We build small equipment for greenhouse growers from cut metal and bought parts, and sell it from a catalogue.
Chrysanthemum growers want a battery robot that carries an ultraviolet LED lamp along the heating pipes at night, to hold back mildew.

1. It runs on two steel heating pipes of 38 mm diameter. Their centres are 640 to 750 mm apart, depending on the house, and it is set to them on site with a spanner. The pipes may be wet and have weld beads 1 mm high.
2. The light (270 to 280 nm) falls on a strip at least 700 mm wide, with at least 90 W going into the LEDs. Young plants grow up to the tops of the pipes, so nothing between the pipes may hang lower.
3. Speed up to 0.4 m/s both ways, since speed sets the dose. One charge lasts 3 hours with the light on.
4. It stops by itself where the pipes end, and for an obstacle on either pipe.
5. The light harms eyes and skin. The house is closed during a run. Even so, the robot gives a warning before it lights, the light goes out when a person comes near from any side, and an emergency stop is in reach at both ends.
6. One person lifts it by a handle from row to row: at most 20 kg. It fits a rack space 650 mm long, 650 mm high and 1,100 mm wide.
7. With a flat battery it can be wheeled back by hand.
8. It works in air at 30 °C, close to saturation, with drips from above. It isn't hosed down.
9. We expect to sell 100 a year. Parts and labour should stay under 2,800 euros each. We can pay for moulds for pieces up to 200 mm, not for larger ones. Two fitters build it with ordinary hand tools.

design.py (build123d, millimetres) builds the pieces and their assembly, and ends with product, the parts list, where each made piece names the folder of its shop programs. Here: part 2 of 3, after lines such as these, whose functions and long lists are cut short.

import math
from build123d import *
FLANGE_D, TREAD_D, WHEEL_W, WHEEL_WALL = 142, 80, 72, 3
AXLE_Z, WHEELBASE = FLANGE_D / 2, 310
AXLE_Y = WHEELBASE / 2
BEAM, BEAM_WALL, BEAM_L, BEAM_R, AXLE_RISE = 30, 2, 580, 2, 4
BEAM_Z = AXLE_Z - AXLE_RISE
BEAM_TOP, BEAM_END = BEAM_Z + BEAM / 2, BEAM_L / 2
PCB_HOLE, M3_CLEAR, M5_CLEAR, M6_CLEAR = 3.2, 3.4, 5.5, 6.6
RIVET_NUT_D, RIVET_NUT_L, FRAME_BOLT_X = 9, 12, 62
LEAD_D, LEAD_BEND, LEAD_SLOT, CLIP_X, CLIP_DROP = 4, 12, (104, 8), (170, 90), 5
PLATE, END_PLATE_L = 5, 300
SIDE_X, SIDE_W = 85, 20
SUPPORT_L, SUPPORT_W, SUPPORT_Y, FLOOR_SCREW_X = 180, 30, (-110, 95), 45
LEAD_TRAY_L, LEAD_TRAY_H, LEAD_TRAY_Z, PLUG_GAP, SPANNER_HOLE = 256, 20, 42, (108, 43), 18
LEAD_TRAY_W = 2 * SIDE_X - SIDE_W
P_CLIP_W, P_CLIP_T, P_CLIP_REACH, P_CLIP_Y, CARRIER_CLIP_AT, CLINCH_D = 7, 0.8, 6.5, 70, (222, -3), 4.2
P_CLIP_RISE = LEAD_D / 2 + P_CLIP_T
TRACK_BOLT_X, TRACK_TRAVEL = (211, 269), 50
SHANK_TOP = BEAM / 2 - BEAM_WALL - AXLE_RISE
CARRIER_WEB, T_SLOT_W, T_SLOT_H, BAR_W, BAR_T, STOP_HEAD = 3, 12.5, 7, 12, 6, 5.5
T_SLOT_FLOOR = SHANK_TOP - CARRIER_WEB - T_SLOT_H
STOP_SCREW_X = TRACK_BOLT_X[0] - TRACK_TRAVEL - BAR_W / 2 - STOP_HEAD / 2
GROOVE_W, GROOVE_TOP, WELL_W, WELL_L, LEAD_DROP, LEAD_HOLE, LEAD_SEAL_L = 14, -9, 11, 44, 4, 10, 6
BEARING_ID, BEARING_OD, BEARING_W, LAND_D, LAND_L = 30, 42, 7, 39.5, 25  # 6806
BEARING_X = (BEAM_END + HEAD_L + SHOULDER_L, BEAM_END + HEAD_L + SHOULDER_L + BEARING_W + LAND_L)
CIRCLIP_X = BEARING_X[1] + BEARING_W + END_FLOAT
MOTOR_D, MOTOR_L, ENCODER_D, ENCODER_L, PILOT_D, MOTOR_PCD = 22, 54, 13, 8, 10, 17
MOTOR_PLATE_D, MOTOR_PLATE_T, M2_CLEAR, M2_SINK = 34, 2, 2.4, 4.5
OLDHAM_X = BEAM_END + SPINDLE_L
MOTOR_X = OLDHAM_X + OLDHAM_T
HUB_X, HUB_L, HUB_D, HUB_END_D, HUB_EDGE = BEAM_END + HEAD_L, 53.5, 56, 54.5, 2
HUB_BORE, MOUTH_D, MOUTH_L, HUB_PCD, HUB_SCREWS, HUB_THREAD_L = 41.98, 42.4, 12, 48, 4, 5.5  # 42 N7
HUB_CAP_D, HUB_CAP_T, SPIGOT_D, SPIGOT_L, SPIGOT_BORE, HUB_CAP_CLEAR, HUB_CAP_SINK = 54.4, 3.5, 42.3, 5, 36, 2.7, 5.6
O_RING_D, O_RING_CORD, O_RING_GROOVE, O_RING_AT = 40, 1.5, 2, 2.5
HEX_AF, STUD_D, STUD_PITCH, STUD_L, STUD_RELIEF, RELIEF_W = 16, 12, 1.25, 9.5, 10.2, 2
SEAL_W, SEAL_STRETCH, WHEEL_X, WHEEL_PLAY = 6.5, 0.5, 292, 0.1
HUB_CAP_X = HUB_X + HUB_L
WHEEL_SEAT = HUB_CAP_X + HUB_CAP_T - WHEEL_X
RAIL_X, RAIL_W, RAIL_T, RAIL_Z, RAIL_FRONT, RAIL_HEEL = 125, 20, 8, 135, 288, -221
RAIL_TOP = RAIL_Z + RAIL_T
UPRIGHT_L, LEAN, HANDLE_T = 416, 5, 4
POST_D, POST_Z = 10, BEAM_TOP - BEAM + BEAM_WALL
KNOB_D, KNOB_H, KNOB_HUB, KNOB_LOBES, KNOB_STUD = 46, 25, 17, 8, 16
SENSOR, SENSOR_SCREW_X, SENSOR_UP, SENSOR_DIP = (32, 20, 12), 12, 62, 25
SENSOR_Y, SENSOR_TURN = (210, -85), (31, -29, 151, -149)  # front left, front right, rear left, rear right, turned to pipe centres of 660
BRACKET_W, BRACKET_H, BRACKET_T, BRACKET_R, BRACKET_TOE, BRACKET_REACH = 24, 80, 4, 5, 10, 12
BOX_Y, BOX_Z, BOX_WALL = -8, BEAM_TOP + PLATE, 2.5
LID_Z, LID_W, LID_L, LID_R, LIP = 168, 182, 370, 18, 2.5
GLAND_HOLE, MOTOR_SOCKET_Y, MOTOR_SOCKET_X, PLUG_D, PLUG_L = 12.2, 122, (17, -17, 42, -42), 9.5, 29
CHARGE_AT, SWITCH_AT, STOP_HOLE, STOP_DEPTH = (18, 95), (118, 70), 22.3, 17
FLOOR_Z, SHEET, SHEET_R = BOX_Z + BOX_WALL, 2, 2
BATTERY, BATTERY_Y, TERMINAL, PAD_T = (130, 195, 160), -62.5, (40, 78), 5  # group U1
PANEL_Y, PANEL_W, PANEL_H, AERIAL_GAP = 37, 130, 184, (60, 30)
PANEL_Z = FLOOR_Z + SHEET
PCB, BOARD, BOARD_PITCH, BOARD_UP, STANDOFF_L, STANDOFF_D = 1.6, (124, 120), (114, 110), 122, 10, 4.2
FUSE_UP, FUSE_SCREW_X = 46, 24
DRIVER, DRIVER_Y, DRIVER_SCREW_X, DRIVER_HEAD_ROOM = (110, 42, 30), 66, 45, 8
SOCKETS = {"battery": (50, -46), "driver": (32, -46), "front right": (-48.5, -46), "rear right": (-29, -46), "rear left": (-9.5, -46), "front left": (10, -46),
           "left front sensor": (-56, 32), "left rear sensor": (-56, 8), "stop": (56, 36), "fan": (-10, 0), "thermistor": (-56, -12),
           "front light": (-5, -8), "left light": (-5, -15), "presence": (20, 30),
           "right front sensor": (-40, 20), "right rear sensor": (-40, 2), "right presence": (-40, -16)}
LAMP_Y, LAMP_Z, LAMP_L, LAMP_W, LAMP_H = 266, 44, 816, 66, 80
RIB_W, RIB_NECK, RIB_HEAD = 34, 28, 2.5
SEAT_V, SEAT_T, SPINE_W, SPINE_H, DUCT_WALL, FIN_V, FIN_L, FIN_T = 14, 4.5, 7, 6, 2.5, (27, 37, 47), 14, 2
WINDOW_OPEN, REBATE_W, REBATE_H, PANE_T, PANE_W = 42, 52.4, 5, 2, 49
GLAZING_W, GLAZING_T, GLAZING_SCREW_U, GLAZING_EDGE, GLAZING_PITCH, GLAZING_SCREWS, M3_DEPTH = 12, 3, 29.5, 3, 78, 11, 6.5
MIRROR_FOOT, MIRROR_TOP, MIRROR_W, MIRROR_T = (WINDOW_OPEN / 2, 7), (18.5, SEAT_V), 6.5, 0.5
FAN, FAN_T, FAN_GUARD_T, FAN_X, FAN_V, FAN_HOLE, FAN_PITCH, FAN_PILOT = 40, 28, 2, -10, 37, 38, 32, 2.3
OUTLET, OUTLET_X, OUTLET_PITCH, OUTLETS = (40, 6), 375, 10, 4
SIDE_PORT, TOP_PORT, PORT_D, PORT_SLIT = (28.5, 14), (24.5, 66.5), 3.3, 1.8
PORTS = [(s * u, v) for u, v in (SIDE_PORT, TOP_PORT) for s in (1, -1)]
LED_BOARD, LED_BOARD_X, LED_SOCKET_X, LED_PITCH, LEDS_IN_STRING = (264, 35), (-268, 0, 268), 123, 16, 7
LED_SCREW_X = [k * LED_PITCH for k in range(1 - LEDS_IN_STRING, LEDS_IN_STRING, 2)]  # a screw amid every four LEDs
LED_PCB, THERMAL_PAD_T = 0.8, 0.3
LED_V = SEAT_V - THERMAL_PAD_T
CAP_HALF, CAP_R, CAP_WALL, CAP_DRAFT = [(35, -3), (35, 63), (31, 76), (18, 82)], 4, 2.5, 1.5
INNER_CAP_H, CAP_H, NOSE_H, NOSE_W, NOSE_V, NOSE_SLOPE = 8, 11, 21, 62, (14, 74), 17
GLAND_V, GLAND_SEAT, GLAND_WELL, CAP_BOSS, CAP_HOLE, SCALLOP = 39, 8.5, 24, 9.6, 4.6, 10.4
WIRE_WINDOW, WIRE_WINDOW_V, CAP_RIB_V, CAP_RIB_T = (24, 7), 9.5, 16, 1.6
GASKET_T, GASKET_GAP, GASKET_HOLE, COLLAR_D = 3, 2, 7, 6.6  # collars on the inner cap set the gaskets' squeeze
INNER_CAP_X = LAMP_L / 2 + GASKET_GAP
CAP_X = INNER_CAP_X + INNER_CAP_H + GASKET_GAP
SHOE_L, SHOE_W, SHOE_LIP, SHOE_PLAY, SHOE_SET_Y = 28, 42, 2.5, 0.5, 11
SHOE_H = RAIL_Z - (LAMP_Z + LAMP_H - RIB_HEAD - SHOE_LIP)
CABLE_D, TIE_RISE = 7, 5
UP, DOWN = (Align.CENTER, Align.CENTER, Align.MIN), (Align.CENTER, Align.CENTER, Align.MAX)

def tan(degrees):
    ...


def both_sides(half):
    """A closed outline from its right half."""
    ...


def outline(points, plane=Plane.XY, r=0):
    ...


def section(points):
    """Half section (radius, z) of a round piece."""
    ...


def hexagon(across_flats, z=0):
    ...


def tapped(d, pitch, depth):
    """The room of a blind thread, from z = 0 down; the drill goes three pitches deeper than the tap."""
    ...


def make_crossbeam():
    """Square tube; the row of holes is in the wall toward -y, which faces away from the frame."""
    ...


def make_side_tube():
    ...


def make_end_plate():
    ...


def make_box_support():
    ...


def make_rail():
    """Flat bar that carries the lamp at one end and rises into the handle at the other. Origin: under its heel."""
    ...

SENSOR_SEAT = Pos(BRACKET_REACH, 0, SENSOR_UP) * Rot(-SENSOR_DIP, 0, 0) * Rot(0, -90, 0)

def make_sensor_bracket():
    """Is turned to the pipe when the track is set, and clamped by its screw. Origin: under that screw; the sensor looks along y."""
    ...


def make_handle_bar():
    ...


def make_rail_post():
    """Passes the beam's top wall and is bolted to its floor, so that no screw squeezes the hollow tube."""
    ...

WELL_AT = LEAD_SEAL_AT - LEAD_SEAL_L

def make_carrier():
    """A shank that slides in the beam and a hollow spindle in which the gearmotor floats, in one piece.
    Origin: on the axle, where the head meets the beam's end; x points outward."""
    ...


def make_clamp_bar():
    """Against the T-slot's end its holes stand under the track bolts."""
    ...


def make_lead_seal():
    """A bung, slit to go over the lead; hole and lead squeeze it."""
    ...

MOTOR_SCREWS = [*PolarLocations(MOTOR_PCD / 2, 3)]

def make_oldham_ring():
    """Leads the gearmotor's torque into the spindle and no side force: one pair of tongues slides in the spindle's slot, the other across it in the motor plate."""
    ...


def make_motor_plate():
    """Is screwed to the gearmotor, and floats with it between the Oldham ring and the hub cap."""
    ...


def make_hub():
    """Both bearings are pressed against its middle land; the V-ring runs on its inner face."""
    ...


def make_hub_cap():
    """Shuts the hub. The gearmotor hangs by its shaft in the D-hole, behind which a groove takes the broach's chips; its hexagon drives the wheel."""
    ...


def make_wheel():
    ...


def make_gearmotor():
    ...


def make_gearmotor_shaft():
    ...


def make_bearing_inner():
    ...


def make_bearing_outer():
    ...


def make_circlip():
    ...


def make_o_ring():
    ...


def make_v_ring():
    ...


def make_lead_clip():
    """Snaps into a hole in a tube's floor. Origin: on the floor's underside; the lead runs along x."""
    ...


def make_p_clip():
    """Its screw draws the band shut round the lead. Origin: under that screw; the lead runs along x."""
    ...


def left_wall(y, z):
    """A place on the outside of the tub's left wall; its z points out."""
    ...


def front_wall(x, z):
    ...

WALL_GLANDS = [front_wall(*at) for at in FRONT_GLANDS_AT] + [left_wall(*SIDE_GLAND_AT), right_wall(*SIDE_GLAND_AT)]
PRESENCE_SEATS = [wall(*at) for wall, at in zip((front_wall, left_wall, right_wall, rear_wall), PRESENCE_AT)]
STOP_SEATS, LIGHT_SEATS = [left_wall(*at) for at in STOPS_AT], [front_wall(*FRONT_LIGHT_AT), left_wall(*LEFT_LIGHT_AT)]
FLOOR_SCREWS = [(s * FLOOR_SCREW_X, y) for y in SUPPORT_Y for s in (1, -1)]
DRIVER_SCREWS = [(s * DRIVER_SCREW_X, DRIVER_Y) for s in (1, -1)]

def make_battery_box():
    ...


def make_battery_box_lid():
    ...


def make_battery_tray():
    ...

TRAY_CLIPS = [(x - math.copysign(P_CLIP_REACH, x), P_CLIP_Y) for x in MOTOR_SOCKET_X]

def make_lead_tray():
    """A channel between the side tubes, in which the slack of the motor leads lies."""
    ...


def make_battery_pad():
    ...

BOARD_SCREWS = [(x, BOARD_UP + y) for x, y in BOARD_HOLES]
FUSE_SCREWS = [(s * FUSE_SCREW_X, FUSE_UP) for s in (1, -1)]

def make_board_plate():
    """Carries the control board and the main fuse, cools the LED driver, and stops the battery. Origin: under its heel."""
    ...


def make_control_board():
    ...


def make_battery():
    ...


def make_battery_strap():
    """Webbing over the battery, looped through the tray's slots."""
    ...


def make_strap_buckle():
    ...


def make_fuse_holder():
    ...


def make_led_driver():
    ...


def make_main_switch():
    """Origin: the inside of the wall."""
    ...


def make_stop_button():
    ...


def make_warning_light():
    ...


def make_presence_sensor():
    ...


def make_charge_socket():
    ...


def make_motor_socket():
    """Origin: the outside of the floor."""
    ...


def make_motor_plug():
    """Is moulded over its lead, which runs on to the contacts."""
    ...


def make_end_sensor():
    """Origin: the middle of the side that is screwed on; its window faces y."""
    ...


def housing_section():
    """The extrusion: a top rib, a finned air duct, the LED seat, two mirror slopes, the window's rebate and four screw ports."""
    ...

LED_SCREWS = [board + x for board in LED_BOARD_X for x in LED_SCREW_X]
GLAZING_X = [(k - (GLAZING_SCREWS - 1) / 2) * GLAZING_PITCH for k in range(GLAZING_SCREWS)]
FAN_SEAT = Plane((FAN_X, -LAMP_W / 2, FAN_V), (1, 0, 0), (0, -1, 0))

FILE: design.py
def make_lamp_housing():
    """A fan behind its middle blows into the duct; the air leaves at both ends of the front wall. No hole opens into the LEDs' room."""
    with BuildPart() as housing:
        extrude(Plane.YZ * housing_section(), LAMP_L / 2, both=True)
        for v, places in ((SEAT_V, [(x, 0) for x in LED_SCREWS]), (0, [(x, s * GLAZING_SCREW_U) for x in GLAZING_X for s in (1, -1)])):
            with Locations(Plane((0, 0, v), (1, 0, 0), (0, 0, -1))), Locations(*places):
                add(tapped(3, 0.5, M3_DEPTH), mode=Mode.SUBTRACT)
        with Locations(FAN_SEAT):
            Hole(FAN_HOLE / 2, DUCT_WALL + FIN_L + 1)
            with GridLocations(FAN_PITCH, FAN_PITCH, 2, 2):
                Hole(FAN_PILOT / 2, DUCT_WALL + 1)
        with BuildSketch(Plane.XZ.offset(-LAMP_W / 2)):
            with Locations((0, FAN_V)), GridLocations(2 * OUTLET_X, OUTLET_PITCH, 2, OUTLETS):
                SlotOverall(*OUTLET)
        extrude(amount=DUCT_WALL + 1, mode=Mode.SUBTRACT)
    return housing.part


def make_glazing_bar():
    """Presses the window's seal into the rebate. Origin: on the line of its screws; y points away from the pane."""
    with BuildPart() as bar:
        with Locations((0, GLAZING_EDGE, 0)):
            Box(LAMP_L, GLAZING_W, GLAZING_T, align=(Align.CENTER, Align.MAX, Align.MAX))
        with Locations(*[(x, 0) for x in GLAZING_X]):
            Hole(M3_CLEAR / 2)
    return bar.part


def fan_frame():
    with BuildSketch() as frame:
        RectangleRounded(FAN, FAN, 3)
        Circle(FAN_HOLE / 2, mode=Mode.SUBTRACT)
        with GridLocations(FAN_PITCH, FAN_PITCH, 2, 2):
            Circle(M3_CLEAR / 2, mode=Mode.SUBTRACT)
    return frame.sketch


def make_fan():
    with BuildPart() as fan:
        extrude(fan_frame(), FAN_T)
        Cylinder(11, FAN_T - 1, align=UP)
        with PolarLocations(FAN_HOLE / 2 - 4, 7), Locations((0, 0, FAN_T / 2)):
            Box(9, 1, 16, rotation=(30, 0, 0))
    return fan.part


def make_fan_guard():
    with BuildPart() as guard:
        with BuildSketch():
            for r in (14, 9):
                Circle(r)
                Circle(r - 1.2, mode=Mode.SUBTRACT)
            with PolarLocations(0, 2, 0, 180):
                Rectangle(FAN - 1, 1.2)
            add(fan_frame())
        extrude(amount=FAN_GUARD_T)
    return guard.part


def cap_plan(z=0, inset=0):
    with BuildSketch(Plane.XY.offset(z)) as plan:
        add(outline(both_sides(CAP_HALF), r=CAP_R))
        if inset:
            offset(amount=-inset)
    return plan.sketch


def wire_window():
    with BuildSketch() as window:
        with Locations((0, WIRE_WINDOW_V)):
            RectangleRounded(*WIRE_WINDOW, 3)
    return window.sketch


def inner_cap_blank():
    """Its collars pass through both gaskets, so that the screws tighten on them."""
    with BuildPart() as blank:
        loft([cap_plan(0, INNER_CAP_H * tan(CAP_DRAFT)), cap_plan(INNER_CAP_H)], ruled=True)
        root, tip = COLLAR_D / 2, COLLAR_D / 2 - GASKET_GAP * tan(CAP_DRAFT)
        with Locations(*PORTS):
            Cone(tip, root, GASKET_GAP, align=DOWN)
            with Locations((0, 0, INNER_CAP_H)):
                Cone(root, tip, GASKET_GAP, align=UP)
    return blank.part


def make_inner_cap():
    """Closes the duct and the window's end; with the outer cap it forms the wiring chamber."""
    with BuildPart() as cap:
        add(inner_cap_blank())
        with BuildPart(mode=Mode.SUBTRACT):
            loft([cap_plan(CAP_WALL, CAP_WALL + 0.2), cap_plan(INNER_CAP_H, CAP_WALL)], ruled=True)
            fillet(edges().group_by(Axis.Z)[0], 0.8)
            with Locations(*PORTS):
                Cone(CAP_BOSS / 2 + 0.2, CAP_BOSS / 2, INNER_CAP_H, align=UP, mode=Mode.SUBTRACT)
            with BuildSketch():  # a rib backs the gasket between the duct and the LEDs' room
                with Locations((0, CAP_RIB_V)):
                    Rectangle(2 * SIDE_PORT[0], CAP_RIB_T)
            extrude(amount=INNER_CAP_H, taper=1, mode=Mode.SUBTRACT)
        extrude(wire_window(), CAP_WALL, mode=Mode.SUBTRACT)
        with Locations(*[(u, v, -GASKET_GAP) for u, v in PORTS]):
            Cone(CAP_HOLE / 2 - 0.1, CAP_HOLE / 2 + 0.05, INNER_CAP_H + 2 * GASKET_GAP, align=UP, mode=Mode.SUBTRACT)
    return cap.part


def outer_cap_body(inset=0):
    """The outer cap's outside, or with an inset the room in it: a tray, a nose with a sloping top, and a well for the gland."""
    deck, (low, high) = CAP_H - inset, NOSE_V
    with BuildPart() as body:
        loft([cap_plan(0, inset), cap_plan(deck, inset + deck * tan(CAP_DRAFT))], ruled=True)
        fillet(body.edges().group_by(Axis.Z)[-1], 0.7 if inset else 1.5)
        with BuildPart():
            with BuildSketch(Plane.XY.offset(deck)):
                with Locations((0, (low + high) / 2)):
                    RectangleRounded(NOSE_W - 2 * inset, high - low - 2 * inset, 4 - inset)
            with BuildSketch(Plane.XY.offset(NOSE_H - inset)):
                with Locations((0, (low + high - NOSE_SLOPE + 0.5 + inset) / 2)):
                    RectangleRounded(NOSE_W - 1 - 2 * inset, high - low - NOSE_SLOPE - 0.5 - inset, 4 - inset)
            loft(ruled=True)
            with Locations(*[(u, v, deck) for u, v in PORTS]):
                Cone(SCALLOP / 2 + inset, SCALLOP / 2 + inset + 0.4, NOSE_H - CAP_H, align=UP, mode=Mode.SUBTRACT)
        with Locations((0, GLAND_V, GLAND_SEAT - inset)):
            Cone(GLAND_WELL / 2 + inset, GLAND_WELL / 2 + inset + 0.5, NOSE_H - GLAND_SEAT, align=UP, mode=Mode.SUBTRACT)
    return body.part


def make_outer_cap():
    with BuildPart() as cap:
        add(outer_cap_body())
        with BuildPart(mode=Mode.SUBTRACT):
            add(outer_cap_body(CAP_WALL))
            with Locations(*PORTS):
                Cone(CAP_BOSS / 2, CAP_BOSS / 2 + 0.2, CAP_H, align=UP, mode=Mode.SUBTRACT)
        with Locations(*PORTS):
            Cone(CAP_HOLE / 2 + 0.1, CAP_HOLE / 2 - 0.1, CAP_H, align=UP, mode=Mode.SUBTRACT)
        with Locations((0, GLAND_V)):
            Hole(GLAND_HOLE / 2)
    return cap.part


def end_gasket_plan():
    with BuildSketch() as plan:
        add(cap_plan(0, 0.5))
        add(wire_window(), mode=Mode.SUBTRACT)
        with Locations(*PORTS):
            Circle(GASKET_HOLE / 2, mode=Mode.SUBTRACT)
    return plan.sketch


def cap_gasket_plan():
    with BuildSketch() as plan:
        add(cap_plan())
        add(cap_plan(0, CAP_WALL + 1), mode=Mode.SUBTRACT)
        with Locations(*[(s * (TOP_PORT[0] + 4), TOP_PORT[1]) for s in (1, -1)]):
            Rectangle(6, 5)
        with Locations(*PORTS):
            Circle(CAP_BOSS / 2 + 1)
            Circle(GASKET_HOLE / 2, mode=Mode.SUBTRACT)
    return plan.sketch


def make_end_gasket():
    with BuildPart() as gasket:
        extrude(end_gasket_plan(), GASKET_T, dir=(0, 0, 1))
    return gasket.part


def make_cap_gasket():
    with BuildPart() as gasket:
        extrude(cap_gasket_plan(), GASKET_T, dir=(0, 0, 1))
    return gasket.part


def make_lamp_shoe():
    """Hooks under the lamp's top rib; two set screws lock it there. Origin: the middle of its underside."""
    with BuildPart() as shoe:
        Box(SHOE_L, SHOE_W, SHOE_H, align=UP)
        Box(SHOE_L, RIB_NECK + 2 * SHOE_PLAY, SHOE_LIP, align=UP, mode=Mode.SUBTRACT)
        with Locations((0, 0, SHOE_LIP)):
            Box(SHOE_L, RIB_W + 2 * SHOE_PLAY, RIB_HEAD + SHOE_PLAY, align=UP, mode=Mode.SUBTRACT)
        Hole(6 / 2)
        with GridLocations(0, 2 * SHOE_SET_Y, 1, 2):
            Hole(5 / 2)
    return shoe.part


def led_plan(hole):
    with BuildSketch() as plan:
        Rectangle(*LED_BOARD)
        with Locations(*[(x, 0) for x in LED_SCREW_X]):
            Circle(hole / 2, mode=Mode.SUBTRACT)
    return plan.sketch


def make_led_board():
    with BuildPart() as board:
        extrude(led_plan(PCB_HOLE), LED_PCB)
    return board.part


def make_thermal_pad():
    with BuildPart() as pad:
        extrude(led_plan(M3_CLEAR), THERMAL_PAD_T)
    return pad.part


STRIP_W, STRIP_H, STRIP_BACK = 5, 5.8, 1.5  # the glazing bars squeeze the strip's legs by a fifth
GLAZED_W = PANE_W + 2 * STRIP_BACK
MIRROR_L, PANE_L = LAMP_L - 8, LAMP_L - 2  # the pane presses 0.5 into each end seal, which still seals when the warm housing has grown


def make_reflector():
    with BuildPart() as strip:
        Box(MIRROR_L, MIRROR_W, MIRROR_T, align=UP)
    return strip.part


def make_window():
    with BuildPart() as pane:
        Box(PANE_L, PANE_W, PANE_T)
    return pane.part


def u_strip(length):
    """Silicone section for the pane's edge. Origin: the middle of its back, which faces +y."""
    with BuildPart() as strip:
        with BuildSketch(Plane.YZ):
            Rectangle(STRIP_W, STRIP_H, align=(Align.MAX, Align.CENTER))
            with Locations((-STRIP_BACK, 0)):
                Rectangle(STRIP_W, PANE_T, align=(Align.MAX, Align.CENTER), mode=Mode.SUBTRACT)
        extrude(amount=length / 2, both=True)
    return strip.part


def make_vent():
    with BuildPart() as vent:
        revolve(section([(2, -8), (6, -8), (6, 0), (7.5, 0), (7.5, 7), (6, 8), (0, 8), (0, 5), (2, 5)]), Axis.Z)
        extrude(hexagon(16), 3)
    return vent.part


def make_cable_tie():
    with BuildPart() as tie:
        Box(8, 8, 1.2, align=UP)
        with BuildSketch(Plane.YZ):
            with Locations((0, TIE_RISE)):
                Circle(CABLE_D / 2 + 1)
                with Locations((-CABLE_D / 2 - 1.5, -1.5)):
                    Rectangle(3, 4)
                Circle(CABLE_D / 2 + 0.1, mode=Mode.SUBTRACT)
        extrude(amount=1.25, both=True)
    return tie.part


# ======== Standard parts

def ring(bore, outside, height):
    with BuildPart() as part:
        Cylinder(outside / 2, height, align=UP)
        Hole(bore / 2)
    return part.part


def shank(d, length):
    return [(0, -length), (0.4 * d, -length), (d / 2, 0.1 * d - length)]


def hex_block(across_flats, height):
    """A hexagon with both ends turned to a cone."""
    flat, corner = across_flats / 2, across_flats * 0.58
    with BuildPart() as block:
        extrude(hexagon(across_flats), height)
        revolve(section([(0, 0), (flat - 0.1, 0), (corner, flat * 0.11), (corner, height - flat * 0.11), (flat - 0.1, height), (0, height)]), Axis.Z, mode=Mode.INTERSECT)
    return block.part


def hex_bolt(d, length, across_flats, height):
    with BuildPart() as bolt:
        add(hex_block(across_flats, height))
        revolve(section(shank(d, length) + [(d / 2, 0), (0, 0)]), Axis.Z)
    return bolt.part


def nut(d, across_flats, height, collar=0):
    with BuildPart() as part:
        add(hex_block(across_flats, height))
        if collar:
            Cylinder(across_flats * 0.45, height + collar, align=UP)
        Hole(d / 2)
    return part.part


def screw(d, length, head, key):
    """head: the half section from the shank to the top face; key: the socket across its flats."""
    top = head[-1][1]
    with BuildPart() as part:
        revolve(section(shank(d, length) + head + [(0, top)]), Axis.Z)
        extrude(hexagon(key, top), -0.6 * key, mode=Mode.SUBTRACT)
    return part.part


def button_screw(d, length):
    return screw(d, length, [(r * d, z * d) for r, z in ((0.5, 0), (0.95, 0), (0.95, 0.08), (0.86, 0.22), (0.66, 0.42), (0.38, 0.55))], {3: 2, 5: 3}[d])


def cap_screw(length):
    return screw(3, length, [(1.5, 0), (2.75, 0), (2.75, 2.7), (2.5, 3)], 2.5)


def countersunk_screw(d, length):
    return screw(d, length, [(d / 2, -0.62 * d), (1.12 * d, 0)], 0.65 * d)


def tapping_screw(d, length, head, height):
    r = head / 2
    with BuildPart() as part:
        revolve(section([(0, -length), (0.1 * d, -length), (d / 2, 0.8 * d - length), (d / 2, 0), (r, 0), (r, 0.56 * height), (0.67 * r, height), (0, height)]), Axis.Z)
        with Locations((0, 0, height)), PolarLocations(0, 2, 0, 180):
            Box(1.1 * r, r / 4, r / 2, align=DOWN, mode=Mode.SUBTRACT)
    return part.part


def make_rivet_nut():
    r = RIVET_NUT_D / 2
    with BuildPart() as part:
        revolve(section([(3, 0), (r + 0.5, 0), (r, -0.5), (r, -RIVET_NUT_L), (3, -RIVET_NUT_L)]), Axis.Z)
    return part.part


def make_clinch_nut():
    with BuildPart() as part:
        revolve(section([(3 / 2, -0.9), (CLINCH_D / 2, -0.9), (CLINCH_D / 2, 0), (6.3 / 2, 0), (6.3 / 2, 1.5), (3 / 2, 1.5)]), Axis.Z)
    return part.part


def make_gland():
    with BuildPart() as gland:
        revolve(section([(0, -8), (6, -8), (6, 5.5), (8.35, 5.5), (8.35, 16), (7.9, 18), (6, 22), (0, 22)]), Axis.Z)
        extrude(hexagon(15), 3.5)
        Hole(CABLE_D / 2 + 0.05)
    return gland.part


def make_star_knob():
    r, hub = KNOB_D / 2, KNOB_HUB / 2
    with BuildPart() as knob:
        with BuildSketch(Plane.XZ):
            with BuildLine():
                Polyline((0, KNOB_H), *shank(6, KNOB_STUD), (3, 0), (hub - 0.5, 0), (hub + 0.5, KNOB_H - 13), (r - 2, KNOB_H - 10), (r, KNOB_H - 8), (r, KNOB_H - 3.5), (r - 1.5, KNOB_H - 1.5))
                RadiusArc((r - 1.5, KNOB_H - 1.5), (0, KNOB_H), -4 * KNOB_D)
            make_face()
        revolve(axis=Axis.Z)
        with Locations((0, 0, KNOB_H - 13)), PolarLocations(r + 5, KNOB_LOBES):
            Cone(9.5, 5.5, 12, align=UP, mode=Mode.SUBTRACT)
    return knob.part


# ======== Where the pieces stand

SIDES = (1, -1)  # right, left
FLIP = Rot(180, 0, 0)
CORNERS = [Pos(0, y, AXLE_Z) * Rot(0, 0, 90 - 90 * s) for y in (-AXLE_Y, AXLE_Y) for s in SIDES]  # rear right, rear left, front right, front left
BEAMS = [Pos(0, -AXLE_Y, BEAM_Z), Pos(0, AXLE_Y, BEAM_Z) * Rot(0, 0, 180)]
INNER_WALLS = [beam * Pos(0, BEAM / 2, 0) * Rot(-90, 0, 0) for beam in BEAMS]
GRIP = Pos(0, RAIL_HEEL, RAIL_Z) * Rot(90 + LEAN, 0, 0) * Pos(0, UPRIGHT_L - RAIL_W / 2, 0)
BOX = Pos(0, BOX_Y, BOX_Z)
PANEL = Pos(0, PANEL_Y, PANEL_Z) * Rot(0, 0, 180) * Rot(90, 0, 0)  # the board plate's back; z points forward
CONTROL = PANEL * Pos(0, BOARD_UP, STANDOFF_L)
LAMP = Pos(0, LAMP_Y, LAMP_Z)
LAMP_ENDS = [LAMP * Rot(0, 0, 90 * s) * Rot(90, 0, 0) for s in SIDES]  # z points out along the lamp
MIRROR_TILT = math.degrees(math.atan2(MIRROR_TOP[1] - MIRROR_FOOT[1], MIRROR_FOOT[0] - MIRROR_TOP[0]))
MIRROR = Pos(0, (MIRROR_FOOT[0] + MIRROR_TOP[0]) / 2, (MIRROR_FOOT[1] + MIRROR_TOP[1]) / 2) * Rot(180 - MIRROR_TILT, 0, 0)
PANE = LAMP * Pos(0, 0, REBATE_H / 2)
GLAZING_BARS = [LAMP * Rot(0, 0, turn) * Pos(0, GLAZING_SCREW_U, 0) for turn in (0, 180)]
FAN_PLACE = LAMP * FAN_SEAT.location
BRACKETS = [Pos(x, y, RAIL_TOP) * Rot(0, 0, turn) for (x, y), turn in zip([(s * RAIL_X, y) for y in SENSOR_Y for s in (-1, 1)], SENSOR_TURN)]
SENSORS = [bracket * SENSOR_SEAT for bracket in BRACKETS]
MOTOR_SOCKETS = [Pos(x, MOTOR_SOCKET_Y, BOX_Z) * FLIP for x in MOTOR_SOCKET_X]
CLIPS = [corner * Pos(x, 0, BEAM_TOP - BEAM - AXLE_Z) for corner in CORNERS for x in CLIP_X]
P_CLIPS = [corner * Pos(*CARRIER_CLIP_AT, GROOVE_TOP) * Rot(0, 180, 0) for corner in CORNERS] + [Pos(x, y, LEAD_TRAY_Z + SHEET) * Rot(0, 0, -math.copysign(90, x)) for x, y in TRAY_CLIPS]
GLANDS = [BOX * place for place in WALL_GLANDS] + [LAMP_ENDS[0] * Pos(0, GLAND_V, CAP_X + GLAND_SEAT)]
VENT = LAMP_ENDS[1] * Pos(0, GLAND_V, CAP_X + GLAND_SEAT)
SWITCH, CHARGE = BOX * left_wall(*SWITCH_AT), BOX * front_wall(*CHARGE_AT)
STOPS, LIGHTS, PRESENCE = ([BOX * seat for seat in seats] for seats in (STOP_SEATS, LIGHT_SEATS, PRESENCE_SEATS))
BEHIND_WALL = Pos(0, 0, -BOX_WALL) * FLIP
TIES = [(RAIL_X + 2, LAMP_Y - 27, RAIL_TOP), (INNER_CAP_X + INNER_CAP_H / 2, LAMP_Y + 11, LAMP_Z + CAP_HALF[-1][1])]
WASHER_T, WHEEL_WASHER_T = 1.6, 2.5
TRACK_BOLTS = [corner * Pos(x, 0, BEAM_TOP - AXLE_Z) for corner in CORNERS for x in TRACK_BOLT_X]
FRAME_BOLTS = [wall * Pos(s * FRAME_BOLT_X, 0, PLATE) for wall in INNER_WALLS for s in SIDES]
POSTS = [(s * RAIL_X, y) for y in (-AXLE_Y, AXLE_Y) for s in SIDES]
POST_BOLTS = [Pos(x, y, BEAM_TOP - BEAM) * FLIP for x, y in POSTS]


def on_axle(x):
    """Places on the axles, x from the middle, with z pointing outward."""
    return [corner * Pos(x, 0, 0) * Rot(0, 90, 0) for corner in CORNERS]


def copies(piece, places):
    return [place * piece for place in places]


def names(piece, *numbers):
    return [f"{piece}-{n}" for n in numbers]


def put(pieces, way=None, travel=0):
    return {"put": pieces, **({"from": list(way), "travel": travel} if way else {})}


def thread(male, d, pitch, start, end, at=(0, 0)):
    return {"male": male, "d": d, "pitch": pitch, "from": [*at, start], "to": [*at, end]}


def point(place, x=0, y=0, z=0):
    return [round(v, 2) for v in (place * Pos(x, y, z)).position]


def way(place, sign=1):
    return [round(sign * v, 4) for v in Plane(place).z_dir]


if __name__ == "__main__":
    assembly = Compound(children=[
        *copies(make_crossbeam(), BEAMS),  # Crossbeam
        *copies(make_side_tube(), [Pos(s * SIDE_X, 0, BEAM_Z) for s in SIDES]),  # Side tube
        *copies(make_end_plate(), INNER_WALLS),  # End plate
        *copies(make_box_support(), [Pos(0, y, BEAM_TOP) for y in SUPPORT_Y]),  # Box support
        *copies(make_rivet_nut(), [bolt * Pos(0, 0, -PLATE) for bolt in FRAME_BOLTS]),  # Rivet nut
        Pos(0, 0, LEAD_TRAY_Z) * make_lead_tray(),  # Lead tray-1
        *copies(make_clinch_nut(), [Pos(x, y, LEAD_TRAY_Z) * FLIP for x, y in TRAY_CLIPS]),  # Clinch nut
        *copies(make_lead_clip(), CLIPS),  # Lead clip
        *copies(make_p_clip(), P_CLIPS),  # P-clip
        *copies(cap_screw(6), [clip * Pos(0, 0, 2 * P_CLIP_T) for clip in P_CLIPS]),  # Clip screw, thread lock
        *copies(ring(6.4, 12, WASHER_T), TRACK_BOLTS + FRAME_BOLTS + POST_BOLTS),  # Washer
        *copies(hex_bolt(6, 12, 10, 4), [place * Pos(0, 0, WASHER_T) for place in TRACK_BOLTS]),  # Track bolt
        *copies(hex_bolt(6, 20, 10, 4), [place * Pos(0, 0, WASHER_T) for place in FRAME_BOLTS]),  # Frame bolt
        *copies(hex_bolt(6, 16, 10, 4), [place * Pos(0, 0, WASHER_T) for place in POST_BOLTS]),  # Post bolt, thread lock
        *copies(make_carrier(), [corner * Pos(BEAM_END, 0, 0) for corner in CORNERS]),  # Wheel carrier
        *copies(make_clamp_bar(), [corner * Pos(sum(TRACK_BOLT_X) / 2, 0, SHANK_TOP - CARRIER_WEB - BAR_T) for corner in CORNERS]),  # Clamp bar
        *copies(cap_screw(6), [corner * Pos(STOP_SCREW_X, 0, T_SLOT_FLOOR) for corner in CORNERS]),  # Stop screw, thread lock
        *copies(make_v_ring(), on_axle(HUB_X - SEAL_W)),  # V-ring
        *copies(make_bearing_inner(), on_axle(BEARING_X[0]) + on_axle(BEARING_X[1])),  # Bearing inner ring
        *copies(make_bearing_outer(), on_axle(BEARING_X[0]) + on_axle(BEARING_X[1])),  # Bearing outer ring
        *copies(make_circlip(), on_axle(CIRCLIP_X)),  # Circlip
        *copies(make_gearmotor(), on_axle(MOTOR_X)),  # Gearmotor
        *copies(make_gearmotor_shaft(), on_axle(MOTOR_X)),  # Gearmotor shaft
        *copies(make_oldham_ring(), on_axle(OLDHAM_X)),  # Oldham ring
        *copies(make_motor_plate(), on_axle(MOTOR_X)),  # Motor plate
        *copies(countersunk_screw(2, 6), [face * place for face in on_axle(MOTOR_X + MOTOR_PLATE_T) for place in MOTOR_SCREWS]),  # Motor screw, thread lock
        *copies(make_lead_seal(), [Pos(0, 0, -LEAD_DROP) * place for place in on_axle(BEAM_END + WELL_AT)]),  # Lead seal
        *copies(make_hub(), on_axle(HUB_X)),  # Hub
        *copies(make_hub_cap(), on_axle(HUB_CAP_X)),  # Hub cap
        *copies(make_o_ring(), on_axle(HUB_CAP_X - O_RING_AT)),  # O-ring
        *copies(countersunk_screw(2.5, 8), [face * place for face in on_axle(HUB_CAP_X + HUB_CAP_T) for place in PolarLocations(HUB_PCD / 2, HUB_SCREWS)]),  # Hub screw, thread lock
        *copies(make_wheel(), on_axle(WHEEL_X)),  # Wheel
        *copies(ring(13, 24, WHEEL_WASHER_T), on_axle(WHEEL_X + WHEEL_SEAT + WHEEL_WALL)),  # Wheel washer
        *copies(nut(STUD_D, 18, 6), on_axle(WHEEL_X + WHEEL_SEAT + WHEEL_WALL + WHEEL_WASHER_T)),  # Wheel nut, thread lock
        *copies(make_rail_post(), [Pos(x, y, POST_Z) for x, y in POSTS]),  # Rail post
        *copies(make_rail(), [Pos(s * RAIL_X, RAIL_HEEL, RAIL_Z) for s in SIDES]),  # Rail

        *copies(make_sensor_bracket(), BRACKETS),  # Sensor bracket
        *copies(make_end_sensor(), SENSORS),  # End sensor
        *copies(cap_screw(16), [sensor * Pos(s * SENSOR_SCREW_X, 0, SENSOR[2]) for sensor in SENSORS for s in SIDES]),  # Sensor screw, thread lock
        *copies(make_handle_bar(), [GRIP, GRIP * Pos(0, 0, -RAIL_T - HANDLE_T)]),  # Handle bar
        *copies(nut(5, 8, 4.7), [GRIP * Pos(s * RAIL_X, 0, -RAIL_T - HANDLE_T) * FLIP for s in SIDES]),  # Handle nut, thread lock
        *copies(make_star_knob(), [Pos(x, y, RAIL_TOP) for x, y in POSTS + [(s * RAIL_X, LAMP_Y) for s in SIDES]]),  # Star knob
        BOX * make_battery_box(),  # Battery box-1
        BOX * Pos(0, 0, LID_Z) * make_battery_box_lid(),  # Battery box lid-1
        Pos(0, 0, FLOOR_Z) * make_battery_tray(),  # Battery tray-1
        Pos(0, PANEL_Y, PANEL_Z) * make_board_plate(),  # Board plate-1
        *copies(button_screw(5, 20), [Pos(x, y, PANEL_Z + (SHEET if y > PANEL_Y else 0)) for x, y in FLOOR_SCREWS]
                + [bracket * Pos(0, 0, BRACKET_T) for bracket in BRACKETS]),  # Button screw
        *copies(button_screw(5, 25), [GRIP * Pos(s * RAIL_X, 0, HANDLE_T) for s in SIDES]),  # Handle screw
        *copies(nut(5, 8, 4.7, 1.5), [Pos(x, y, BEAM_TOP) * FLIP for x, y in FLOOR_SCREWS] + [bracket * Pos(0, 0, -RAIL_T) * FLIP for bracket in BRACKETS]),  # Lock nut
        Pos(0, BATTERY_Y, PANEL_Z) * make_battery_pad(),  # Battery pad-1
        Pos(0, BATTERY_Y, PANEL_Z + PAD_T) * make_battery(),  # Battery-1
        Pos(0, BATTERY_Y, FLOOR_Z) * make_battery_strap(),  # Battery strap-1
        Pos(0, BATTERY_Y, PANEL_Z + PAD_T + BATTERY[2]) * make_strap_buckle(),  # Strap buckle-1
        *copies(ring(3, STANDOFF_D, STANDOFF_L), [PANEL * Pos(x, y, 0) for x, y in BOARD_SCREWS + FUSE_SCREWS]),  # Standoff
        CONTROL * make_control_board(),  # Control board-1
        PANEL * Pos(0, FUSE_UP, STANDOFF_L) * make_fuse_holder(),  # Main fuse holder-1
        *copies(cap_screw(6), [PANEL * Pos(x, y, STANDOFF_L + PCB) for x, y in BOARD_SCREWS + FUSE_SCREWS] + [LAMP * Pos(x, 0, LED_V - LED_PCB) * FLIP for x in LED_SCREWS]),  # Board screw, thread lock
        Pos(0, DRIVER_Y, PANEL_Z + SHEET) * make_led_driver(),  # LED driver-1
        *copies(button_screw(3, 8), [Pos(x, y, PANEL_Z) * FLIP for x, y in DRIVER_SCREWS]),  # Driver screw, thread lock
        SWITCH * Pos(0, 0, -BOX_WALL) * make_main_switch(),  # Main switch-1
        *copies(make_stop_button(), STOPS),  # Stop button
        *copies(make_warning_light(), LIGHTS),  # Warning light
        *copies(make_presence_sensor(), PRESENCE),  # Presence sensor
        *copies(nut(22, 27, 5), [place * BEHIND_WALL for place in [*STOPS, *LIGHTS, *PRESENCE]]),  # Ring nut
        CHARGE * make_charge_socket(),  # Charge socket-1
        *copies(make_motor_socket(), MOTOR_SOCKETS),  # Motor socket
        *copies(make_motor_plug(), MOTOR_SOCKETS),  # Motor plug
        *copies(nut(12, 15, 3), [SWITCH] + [place * BEHIND_WALL for place in [CHARGE] + MOTOR_SOCKETS]),  # Panel nut
        *copies(make_gland(), GLANDS),  # Cable gland
        *copies(nut(12, 17, 4), [place * BEHIND_WALL for place in GLANDS + [VENT]]),  # Gland nut
        LAMP * make_lamp_housing(),  # Lamp housing-1
        *copies(make_lamp_shoe(), [Pos(s * RAIL_X, LAMP_Y, RAIL_Z - SHOE_H) for s in SIDES]),  # Lamp shoe
        *copies(screw(5, 8, [(2.5, 0)], 2.5), [LAMP * Pos(s * RAIL_X, k * SHOE_SET_Y, LAMP_H + 8) for s in SIDES for k in SIDES]),  # Shoe set screw, thread lock
        *copies(make_thermal_pad(), [LAMP * Pos(x, 0, SEAT_V) * FLIP for x in LED_BOARD_X]),  # Thermal pad
        *copies(make_led_board(), [LAMP * Pos(x, 0, LED_V) * FLIP for x in LED_BOARD_X]),  # LED board
        *copies(make_reflector(), [LAMP * Rot(0, 0, turn) * MIRROR for turn in (0, 180)]),  # Reflector
        PANE * make_window(),  # Window-1
        *copies(u_strip(LAMP_L), [PANE * Rot(0, 0, turn) * Pos(0, GLAZED_W / 2, 0) for turn in (0, 180)]),  # Window seal
        *copies(u_strip(GLAZED_W - 2 * STRIP_W), [PANE * Rot(0, 0, turn) * Pos(0, LAMP_L / 2, 0) for turn in (-90, 90)]),  # Window end seal
        *copies(make_glazing_bar(), GLAZING_BARS),  # Glazing bar
        *copies(button_screw(3, 8), [bar * Pos(x, 0, -GLAZING_T) * FLIP for bar in GLAZING_BARS for x in GLAZING_X]),  # Glazing screw, thread lock
        FAN_PLACE * make_fan(),  # Fan-1
        FAN_PLACE * Pos(0, 0, FAN_T) * make_fan_guard(),  # Fan guard-1
        *copies(tapping_screw(2.9, 38, 5.5, 2.4), [FAN_PLACE * Pos(0, 0, FAN_T + FAN_GUARD_T) * place for place in GridLocations(FAN_PITCH, FAN_PITCH, 2, 2)]),  # Fan screw
        *copies(make_end_gasket(), [end * Pos(0, 0, (LAMP_L / 2 + INNER_CAP_X - GASKET_T) / 2) for end in LAMP_ENDS]),  # End gasket
        *copies(make_inner_cap(), [end * Pos(0, 0, INNER_CAP_X) for end in LAMP_ENDS]),  # Inner cap
        *copies(make_cap_gasket(), [end * Pos(0, 0, (INNER_CAP_X + INNER_CAP_H + CAP_X - GASKET_T) / 2) for end in LAMP_ENDS]),  # Cap gasket
        *copies(make_outer_cap(), [end * Pos(0, 0, CAP_X) for end in LAMP_ENDS]),  # Outer cap
        *copies(tapping_screw(4.2, 32, 8, 3.2), [end * Pos(u, v, CAP_X + CAP_H) for end in LAMP_ENDS for u, v in PORTS]),  # Cap screw
        VENT * make_vent(),  # Breather vent-1
        *copies(make_cable_tie(), [Pos(*at) for at in TIES]),  # Cable tie
    ])

    X, Y, Z = Vector(1, 0, 0), Vector(0, 1, 0), Vector(0, 0, 1)
    WHEELS = ["rear right", "rear left", "front right", "front left"]
    GEARMOTOR = "planetary gear motor 22 mm, brushed 24 V 10 W 6000 rpm, 60:1, 0.5 N m, with Hall encoder, suppression capacitors and a 4 mm lead"
    BEARING = "sealed stainless ball bearing 6806-2RS, 30 x 42 x 7"
    STRAP = "polyester lashing strap 25 mm with cam buckle"

    def made(folder, material, finish, **more):
        return {"folder": folder, "material": material, "finish": finish, **more}

    def stainless(size):
        return {"bought": size, "material": "stainless steel 304", "finish": "stainless steel"}

    def bought(name, material, finish, grams, **more):
        return {"bought": name, "material": material, "finish": finish, "grams": grams, **more}

    def bearing(n):
        return [f"Bearing inner ring-{n}", f"Bearing outer ring-{n}"]

    def share(piece, n, each):
        """The copies that belong to corner n."""
        return names(piece, *range(each * (n - 1) + 1, each * n + 1))

    def corner_steps(n):
        out = X * SIDES[(n - 1) % 2]
        return [
            {"group": f"hub {n}", "steps": [put([f"Hub-{n}"]), put(bearing(n), -out, 15), put(bearing(n + 4), out, 25)]},
            {"group": f"motor {n}", "steps": [put([f"Gearmotor-{n}", f"Gearmotor shaft-{n}"]), put([f"Motor plate-{n}"], out, 15),
                                              put(share("Motor screw, thread lock", n, len(MOTOR_SCREWS)), out, 10)]},
            {"group": f"hub cap {n}", "steps": [put([f"Hub cap-{n}"]), put([f"O-ring-{n}"], -out, 8)]},
            {"group": f"corner {n}", "steps": [
                put([f"Wheel carrier-{n}"]), put([f"V-ring-{n}"], out, 60), put([f"@hub {n}"], out, 55), put([f"Circlip-{n}"], out, 20),
                put([f"Oldham ring-{n}"], out, 15), put([f"@motor {n}"], out, 70), {"put": [f"Lead seal-{n}"], "path": [list(out * -10), [0, 0, -25]]},
                put([f"@hub cap {n}"], out, 15), put(share("Hub screw, thread lock", n, HUB_SCREWS), out, 15),
                put([f"P-clip-{n}"], -Z, 15), put([f"Clip screw, thread lock-{n}"], -Z, 20), put([f"Clamp bar-{n}"], -out, 135), put([f"Stop screw, thread lock-{n}"], Z, 20)]},
            put([f"@corner {n}"], out, 150), put(share("Washer", n, 2), Z, 10), put(share("Track bolt", n, 2), Z, 20),
            put([f"Wheel-{n}"], out, 80), put([f"Wheel washer-{n}"], out, 15), put([f"Wheel nut, thread lock-{n}"], out, 15)]

    def sensor_steps(n):
        side = way(SENSORS[n - 1])
        return [put([f"Sensor bracket-{n}"], Z, 20), put([f"Button screw-{n + 4}"], Z, 25), put([f"Lock nut-{n + 4}"], -Z, 15),
                put([f"End sensor-{n}"], side, 20), put(share("Sensor screw, thread lock", n, 2), side, 20)]

    def beam_steps(n):
        inward, pair = Y * SIDES[n - 1], (2 * n - 1, 2 * n)
        return [
            {"group": f"beam {n}", "steps": [
                put([f"Crossbeam-{n}"]), put(names("Rivet nut", *pair), inward, 15), put(names("Rail post", *pair), Z, 35),
                put(names("Washer", 2 * n + 11, 2 * n + 12), -Z, 10), put(names("Post bolt, thread lock", *pair), -Z, 20)]},
            put([f"@beam {n}"], -inward, 20),
            *[{"put": pieces, "path": [list(inward * 100), [0, 0, 50]]} for pieces in (names("Washer", 2 * n + 7, 2 * n + 8), names("Frame bolt", *pair))]]

    def cap_steps(n, fitting):
        out = X * SIDES[n - 1]
        return [
            put([f"End gasket-{n}"], out, 10), put([f"Inner cap-{n}"], out, 10), put([f"Cap gasket-{n}"], out, 10),
            {"group": f"cap {n}", "steps": [put([f"Outer cap-{n}"]), put([fitting], out, 25), put([f"Gland nut-{n + 6}"], -out, 15)]},
            put([f"@cap {n}"], out, 15), put(names("Cap screw", *range(4 * n - 3, 4 * n + 1)), out, 45)]

    def socket(name):
        """A lead's end at its plug on the control board."""
        return ["frame", point(CONTROL, *SOCKETS[name], 14), [0, -1, 0]]

    def via(x, y, z, *heading, on="frame"):
        return [on, [x, y, z], list(heading)]

    def through_gland(place):
        """From outside inward."""
        return [["frame", point(place, z=z), way(place, -1)] for z in (22, -8)]

    def motor_lead(n):
        """Is clamped in its carrier and again before its plug. Between them it slides in the beam's clips, and the 50 mm that a wider track takes lie in the tray."""
        s, front, carrier, x = SIDES[(n - 1) % 2], n > 2, f"{WHEELS[n - 1]} carrier", abs(MOTOR_SOCKET_X[n - 1])
        end, lane, r = 1 if front else -1, LEAD_TRAY_W / 2 - 11, LEAD_BEND + 2
        y, low, floor = end * AXLE_Y, BEAM_TOP - BEAM - CLIP_DROP, LEAD_TRAY_Z + SHEET + LEAD_D / 2
        outer, inner = ([(at + 4, y, -1, 0), (at - 4, y, -1, 0)] for at in CLIP_X)
        run = [*outer, (RAIL_X, y - end * 9, -1, 0), *inner, (lane, end * (LEAD_TRAY_L / 2 + 5), 0, -end)]
        if front:
            slack = [(lane, 110, 0, -1), (lane, 20, 0, -1), (lane - r, 20 - r, -1, 0), (lane - 2 * r, 20, 0, 1)]
        else:
            slack = [(lane, -100, 0, 1), (40, -81, -1, 0), (40 - r, -81 + r, 0, 1), (40, -81 + 2 * r, 1, 0), (40 + r, -81 + 3 * r, 0, 1), (40, -81 + 4 * r, -1, 0), (x, -5, 0, 1)]

        def clamped(clip, on, *heading):
            middle = Vector(point(clip, 0, P_CLIP_REACH, P_CLIP_RISE))
            return [via(*(middle + Vector(heading) * d), *heading, on=on) for d in (-4, 4)]

        return {"d": LEAD_D, "finish": "black rubber", "through": [
            *[via(s * at, y, AXLE_Z - LEAD_DROP, -s, 0, 0, on=carrier) for at in (MOTOR_X - MOTOR_L - ENCODER_L, BEAM_END + WELL_AT - 6)], *clamped(P_CLIPS[n - 1], carrier, -s, 0, 0),
            *[via(s * u, v, z, s * du, dv, 0) for plan, z in ((run, low), (slack, floor)) for u, v, du, dv in plan], *clamped(P_CLIPS[n + 3], "frame", 0, 1, 0),
            via(s * x, MOTOR_SOCKET_Y - LEAD_BEND, floor, 0, 1, 0), *[via(s * x, MOTOR_SOCKET_Y, BOX_Z + z, 0, 0, 1) for z in (-PLUG_L, 5)]]}

    def behind(unit):
        """A lead's end at the back of a panel unit."""
        return ["frame", point(unit, z=-STOP_DEPTH), way(unit, -1)]

    def sensor_lead(n, *on_the_way):
        return ["frame", point(SENSORS[n], -SENSOR[0] / 2, -4, SENSOR[2] / 2), way(SENSORS[n] * Rot(0, -90, 0))], *on_the_way, *through_gland(GLANDS[n + 2])

    def wire(colour, *through, d=3):
        return {"d": d, "finish": f"{colour} plastic", "through": list(through)}

    plus, minus = ([s * TERMINAL[0], BATTERY_Y + TERMINAL[1], PANEL_Z + PAD_T + BATTERY[2] + 7] for s in SIDES)
    fuse_in, fuse_out = (point(PANEL, -s * 13, FUSE_UP + 5, STANDOFF_L + 18) for s in SIDES)
    led_z = LAMP_Z + LED_V - LED_PCB - 2
    gland_z, driver_y, driver_z = LAMP_Z + GLAND_V, DRIVER_Y + DRIVER[1] / 2, PANEL_Z + SHEET + DRIVER[2] / 2

    product = {
        "name": "Greenhouse pipe rail robot with UV LED lamp",
        "yearly": 100,
        "pieces": {
            "Crossbeam": made("crossbeam", "aluminium 6063-T6", "aluminium"),
            "Side tube": made("side_tube", "aluminium 6063-T6", "aluminium"),
            "End plate": made("end_plate", "aluminium 5052-H32", "aluminium"),
            "Box support": made("box_support", "aluminium 5052-H32", "aluminium"),
            "Lead tray": made("lead_tray", "aluminium 5052-H32", "aluminium"),
            "Wheel carrier": made("wheel_carrier", "aluminium 6061-T6", "anodised aluminium"),
            "Clamp bar": made("clamp_bar", "stainless steel 304", "stainless steel"),
            "Motor plate": made("motor_plate", "aluminium 5052-H32", "aluminium"),
            "Oldham ring": made("oldham_ring", "PA12", "white plastic"),
            "Hub": made("hub", "aluminium 6061-T6", "black anodised aluminium"),
            "Hub cap": made("hub_cap", "stainless steel 303", "stainless steel"),
            "Wheel": made("wheel", "PA6-GF30", "#0f9a4e plastic"),
            "Rail post": made("rail_post", "stainless steel 303", "stainless steel"),
            "Rail": made("rail", "aluminium 6061-T6", "aluminium"),
            "Sensor bracket": made("sensor_bracket", "aluminium 5052-H32", "aluminium"),
            "Handle bar": made("handle_bar", "aluminium 5052-H32", "aluminium"),
            "Battery tray": made("battery_tray", "aluminium 5052-H32", "aluminium"),
            "Board plate": made("board_plate", "aluminium 5052-H32", "aluminium"),
            "Battery pad": made("battery_pad", "foam", "dark grey foam"),
            "Control board": made("control_board", "FR4", "green"),
            "Lamp housing": made("lamp_housing", "aluminium 6063-T6", "anodised aluminium"),
            "Glazing bar": made("glazing_bar", "aluminium 6063-T6", "anodised aluminium"),
            "Lamp shoe": made("lamp_shoe", "aluminium 6061-T6", "aluminium"),
            "LED board": made("led_board", "FR4", "white"),
            "Thermal pad": made("thermal_pad", "silicone", "grey rubber"),  # ceramic-filled, 3 W/m K, on glass cloth, adhesive on both faces
            "Reflector": made("reflector", "aluminium 1050-H14", "polished aluminium"),
            "End gasket": made("end_gasket", "foam", "black rubber"),  # both of closed-cell silicone sponge, 0.07 MPa at 25% squeeze
            "Cap gasket": made("cap_gasket", "foam", "#1436b4 rubber"),
            "Inner cap": made("inner_cap", "ASA", "#1436b4 plastic"),
            "Outer cap": made("outer_cap", "ASA", "#1436b4 plastic"),
            "Bearing inner ring": bought(BEARING, "stainless steel 420", "stainless steel", 10),
            "Bearing outer ring": bought(BEARING, "stainless steel 420", "stainless steel", 14),
            "Circlip": bought("circlip DIN 471 30x1.5", "stainless spring steel 301", "stainless steel", 3.3),
            "O-ring": {"bought": "ORING 40x1.5", "material": "rubber NBR", "finish": "black rubber"},
            "Washer": stainless("ISO7089 M6"),
            "Track bolt": stainless("ISO4017 M6x12"),  # all M6 bolts at 5 N m
            "Frame bolt": stainless("ISO4017 M6x20"),
            "Post bolt, thread lock": stainless("ISO4017 M6x16"),
            "Handle nut, thread lock": stainless("ISO4032 M5"),
            "Wheel washer": stainless("ISO7089 M12"),
            "Wheel nut, thread lock": stainless("ISO4035 M12x1.25"),  # 10 N m
            "Sensor screw, thread lock": stainless("ISO4762 M3x16"),
            "Board screw, thread lock": stainless("ISO4762 M3x6"),
            "Motor screw, thread lock": stainless("ISO10642 M2x6"),
            "Hub screw, thread lock": stainless("ISO10642 M2.5x8"),
            "Stop screw, thread lock": stainless("ISO4762 M3x6"),
            "Clip screw, thread lock": stainless("ISO4762 M3x6"),
            "Driver screw, thread lock": stainless("ISO7380 M3x8"),
            "Glazing screw, thread lock": stainless("ISO7380 M3x8"),
            "Fan screw": stainless("TAPPING 2.9x38"),
            "Button screw": stainless("ISO7380 M5x20"),
            "Handle screw": stainless("ISO7380 M5x25"),
            "Lock nut": stainless("ISO7040 M5"),
            "Shoe set screw, thread lock": stainless("ISO4026 M5x8"),
            "Cap screw": stainless("TAPPING 4.2x32"),
            "Standoff": {"bought": "STANDOFF M3x10"},
            "Clinch nut": stainless("CLINCH M3"),
            "Cable gland": {"bought": "GLAND M12", "material": "PA6", "finish": "light grey plastic"},
            "Gland nut": bought("gland lock nut M12x1.5", "PA6", "light grey plastic", 1, threads=[thread(False, 12, 1.5, 0, 4)]),
            "Panel nut": bought("panel nut M12x1", "brass C360", "nickel", 2, threads=[thread(False, 12, 1, 0, 3)]),
            "Ring nut": bought("ring nut M22x1", "PA6", "black plastic", 2, threads=[thread(False, 22, 1, 0, 5)]),
            "Rivet nut": bought("blind rivet nut M6, small countersunk head", "stainless steel 304", "stainless steel", 3, threads=[thread(False, 6, 1, 0, -RIVET_NUT_L)]),
            "Lead clip": bought("push-in cable clip for a 4 mm lead and a 6.6 hole", "PA6", "black plastic", 0.4),
            "P-clip": bought("P-clip that clamps a 4 mm lead, for an M3 screw", "PA6", "black plastic", 0.2),
            "Lead seal": bought("slit cable bung 4 x 10, 6 long", "rubber EPDM", "black rubber", 0.6),
            "V-ring": bought("V-ring shaft seal V-40A", "rubber NBR", "black rubber", 4),
            "Motor plug": bought("moulded M8 plug, 6-pole, keyed, 30 V 1.5 A, IP67", "TPU", "black plastic", 6, threads=[thread(True, 8, 1, 3, -3)]),
            "Motor socket": bought("M8 panel socket, 6-pole, keyed, 30 V 1.5 A, IP67, M12 bush", "brass C360", "nickel", 8, threads=[thread(True, 12, 1, 0, -9), thread(False, 8, 1, 3, -5)]),
            "Gearmotor": bought(GEARMOTOR, "steel", "steel", 120, threads=[thread(False, 2, 0.4, 0, -5, tuple(p.position)[:2]) for p in PolarLocations(MOTOR_PCD / 2, 3)]),
            "Gearmotor shaft": bought(GEARMOTOR, "steel", "steel", 3),
            "Star knob": bought("star knob 46 with stainless stud M6x16", "PA6", "black plastic", 24, threads=[thread(True, 6, 1, 0, -KNOB_STUD)]),
            "Battery box": bought("marine battery box 340 x 160 x 195, tub", "PP", "black plastic", 600),  # bought without holes and drilled on a jig
            "Battery box lid": bought("marine battery box 340 x 160 x 195, lid", "PP", "black plastic", 390),
            "Battery": bought("LiFePO4 battery 25.6 V 20 Ah, group U1, with protection board and thermistor", "ABS", "dark grey plastic", 5000),
            "Battery strap": bought(STRAP, "fabric", "black fabric", 14),
            "Strap buckle": bought(STRAP, "acetal (POM)", "black plastic", 10),
            "Main fuse holder": bought("blade fuse holder with 10 A fuse, 32 V", "PA6", "black plastic", 18),
            "Main switch": bought("sealed toggle switch 24 V 20 A, M12 bush", "PA6", "black plastic", 28, threads=[thread(True, 12, 1, 0, 11)]),
            "Stop button": bought("emergency stop button 22 mm, short body, latching, normally closed, 24 V 2 A, IP65", "PA6", "red plastic", 30, threads=[thread(True, 22, 1, 0, -11)]),
            "Warning light": bought("flashing LED warning light 22 mm, amber dome, 24 V 20 mA, IP65", "PC", "#ffa000 plastic", 18, threads=[thread(True, 22, 1, 0, -11)]),
            "Presence sensor": bought("infrared presence sensor 22 mm, 5 m, 120 deg, 24 V 10 mA, contact closed while nobody is seen, IP65", "PC", "white plastic", 16, threads=[thread(True, 22, 1, 0, -11)]),
            "Charge socket": bought("M12 panel socket 2-pole 12 A with cap", "brass C360", "nickel", 16, threads=[thread(True, 12, 1, 0, -10)]),
            "End sensor": bought("laser distance sensor, class 1, 50 mm light line, 100-600 mm, two NPN outputs, 10-30 V, IP67", "PBT-GF30", "black plastic", 25),
            "Fan": bought("axial fan 40 x 40 x 28, 24 V 6 W, 0.6 m3/min, 350 Pa, IP68, with tacho", "PBT-GF30", "black plastic", 55),
            "Fan guard": bought("finger guard for a 40 mm fan", "PA6", "black plastic", 2),
            "LED driver": bought("potted constant-current LED driver, 18-32 V in, 48 V 2.4 A out, 120 W, dimming input, screw terminals", "aluminium", "aluminium", 260, threads=[thread(False, 3, 0.5, 0, 7, (s * DRIVER_SCREW_X, 0)) for s in SIDES]),
            "Window": bought("fused quartz pane 814 x 49 x 2", "glass", "clear", 175),
            "Window seal": bought("silicone U-strip 5 x 5.8 for a 2 mm pane, 816 long", "silicone", "black rubber", 20),
            "Window end seal": bought("silicone U-strip 5 x 5.8 for a 2 mm pane, 42 long", "silicone", "black rubber", 1),
            "Breather vent": bought("membrane breather vent M12x1.5", "PA6", "light grey plastic", 3, threads=[thread(True, 12, 1.5, 0, -8)]),
            "Cable tie": bought("cable tie 2.5 mm on an adhesive base", "PA6", "black plastic", 0.5),
        },
        "bodies": {
            "frame": [],
            **{f"{w} carrier": [*[f"{piece}-{n}" for piece in ("Wheel carrier", "Stop screw, thread lock", "V-ring", "Circlip", "Gearmotor", "Motor plate", "Oldham ring", "Lead seal", "P-clip", "Clip screw, thread lock")],
                                *names("Bearing inner ring", n, n + 4), *share("Motor screw, thread lock", n, len(MOTOR_SCREWS))] for n, w in enumerate(WHEELS, 1)},
            **{f"{w} wheel": [*[f"{piece}-{n}" for piece in ("Wheel", "Hub", "Hub cap", "O-ring", "Wheel washer", "Wheel nut, thread lock", "Gearmotor shaft")],
                              *names("Bearing outer ring", n, n + 4), *share("Hub screw, thread lock", n, HUB_SCREWS)] for n, w in enumerate(WHEELS, 1)},
        },
        "joins": [
            *[[f"Side tube-{t}", f"{piece}-{n}", "weld"] for t in (1, 2) for piece in ("End plate", "Box support") for n in (1, 2)],  # TIG fillets
            *[["Lead tray-1", f"Side tube-{t}", "weld"] for t in (1, 2)],  # three stitches along each flange
            *[[f"Clinch nut-{n}", "Lead tray-1", "press"] for n in range(1, 5)],
            *[[f"Rivet nut-{n + 1}", f"Crossbeam-{n // 2 + 1}", "crimp"] for n in range(4)],
            *[[f"Lead clip-{n + 1}", f"Crossbeam-{n // 4 + 1}", "snap"] for n in range(len(CLIPS))],
            *[[f"Bearing outer ring-{n + k}", f"Hub-{n}", "press"] for n in range(1, 5) for k in (0, 4)],
            *[[f"{piece}-{n}", f"Wheel carrier-{n}", join] for n in range(1, 5) for piece, join in (("Circlip", "snap"), ("Lead seal", "press"))],
            *[[f"V-ring-{n}", f"Wheel carrier-{n}", "press"] for n in range(1, 5)],  # stretched on by hand
            *[[f"Standoff-{n}", "Board plate-1", "press"] for n in range(1, 8)],
            *[[f"Reflector-{n}", "Lamp housing-1", "glue"] for n in (1, 2)],  # silicone transfer tape
            *[[f"Thermal pad-{n}", other, "glue"] for n in (1, 2, 3) for other in ("Lamp housing-1", f"LED board-{n}")],  # rolled on, so that no air stays under an LED
            *[[f"Window end seal-{e}", f"Window seal-{n}", "glue"] for e in (1, 2) for n in (1, 2)],  # silicone adhesive at the four corners
            ["Battery pad-1", "Battery tray-1", "glue"], ["Battery box lid-1", "Battery box-1", "rests"],  # the skirt reaches 30 over the tub; it and the cable hoods are open downward, as sold
            ["Battery strap-1", "Battery tray-1", "tie"],  # each half is looped through its slot and stitched
            ["Cable tie-1", "Rail-1", "glue"], ["Cable tie-2", "Inner cap-1", "glue"],
        ],
        "joints": [
            *[{"name": f"{w} track", "type": "slide", "on": "frame", "moves": f"{w} carrier", "at": point(place), "axis": way(place), "range": [0, TRACK_TRAVEL],
               "holds_by": [f"Clamp bar-{n}", f"Wheel carrier-{n}"]} for n, (w, place) in enumerate(zip(WHEELS, on_axle(BEAM_END)), 1)],
            *[{"name": f"{w} wheel", "type": "hinge", "on": f"{w} carrier", "moves": f"{w} wheel", "at": point(place), "axis": [1, 0, 0]}
              for w, place in zip(WHEELS, on_axle((sum(BEARING_X) + BEARING_W) / 2))],
        ],
        "stops": [stop for n, w in enumerate(WHEELS, 1) for stop in (
            {"joint": f"{w} track", "at": 0, "between": [f"Wheel carrier-{n}", f"Crossbeam-{(n + 1) // 2}"]},
            {"joint": f"{w} track", "at": TRACK_TRAVEL, "between": [f"Stop screw, thread lock-{n}", f"Clamp bar-{n}"]})],
        "drives": [{"joint": f"{w} wheel", "by": [f"Gearmotor-{n}", f"Gearmotor shaft-{n}"], "rated": 0.5, "peak": 1.0, "speed": 570} for n, w in enumerate(WHEELS, 1)],
        "rolls": {"along": [0, 1, 0], "wheels": [[f"{w} wheel", f"Wheel-{n}"] for n, w in enumerate(WHEELS, 1)]},
        # Supply rails:
        #   25.6 V, 9 A at most: battery, 10 A main fuse, main switch, socket J1 of the control board; the charge socket lies behind the main fuse.
        #   25.6 V switched: relay K1, whose coil runs through both stop buttons in series (J9). Open, it lays a 22 ohm resistor across the drives.
        #   25.6 V, 3.4 A: 5 A fuse and a soft-start transistor, which the stop buttons also turn off, to the four H-bridges.
        #   25.6 V, 5.1 A: 7.5 A fuse and a soft-start transistor, on only by stop buttons, all four presence sensors in series (J14, J17) and controller together,
        #     to the LED driver (J2), the fan (J10) and both warning lights (J12, J13), which so flash whenever the driver is live.
        #   25.6 V, 0.35 A through a diode and a 0.5 A fuse: the end sensors (J7, J8, J15, J16), the presence sensors, the relays' coils and the step-down converter.
        #   3.3 V, 1 A: controller, tilt sensor, buzzer, and through a 0.1 A fuse the encoders.
        #   48 V, 2.4 A: the driver feeds the three LED boards in parallel; the last board's second socket stays empty.
        # Each gearmotor (limited to 0.85 A, its gearhead's 1 N m) and its encoder reach their bridge by a six-core lead and a plug under the box (J3 to J6).
        # Relays K2 to K5 couple the motors to their bridges only for a run. After a stop the resistor brakes them with 0.5 N m a wheel, and the relays drop at rest.
        #   Stopped, switched off or flat, the motors are open, and the trolley is wheeled against the gearheads' friction alone, about 10 N.
        # The controller reads the voltage behind the relay and at the lamp, and doesn't start if either is live when it should be dead.
        # A run is started and can be stopped by radio. Lights and buzzer warn for 10 s, with the driver dimmed to nothing, before the LEDs come on.
        # An end sensor stops the trolley when the pipe's echo ends or something stands nearer. Each second one bridge coasts: if that wheel then stops,
        #   the trolley is held up and the lamp goes out, as it does when the fan stops. From 62 C at the boards the lamp is dimmed, and at 70 C it goes out.
        # The orange cable has four cores of 0.5 mm2 (AWG 20), which the Pico-Lock plug in the lamp, the driver's terminals and the XA plug at J11 all take:
        #   48 V and its return, and the thermistors' own pair. The LED boards' jumpers are AWG 20 too. Power wires are 1.25 mm2 in VH plugs, all others 0.2 mm2 in XH and PH.
        # A motor's plug passes through its carrier; other leads go through their glands bare, and their contacts are then pushed into keyed plugs
        "cables": [
            *[motor_lead(n) for n in range(1, 5)],
            *[wire("grey", via(x, MOTOR_SOCKET_Y, BOX_Z + 9, 0, 0, 1), socket(w), d=3.5) for x, w in zip(MOTOR_SOCKET_X, WHEELS)],
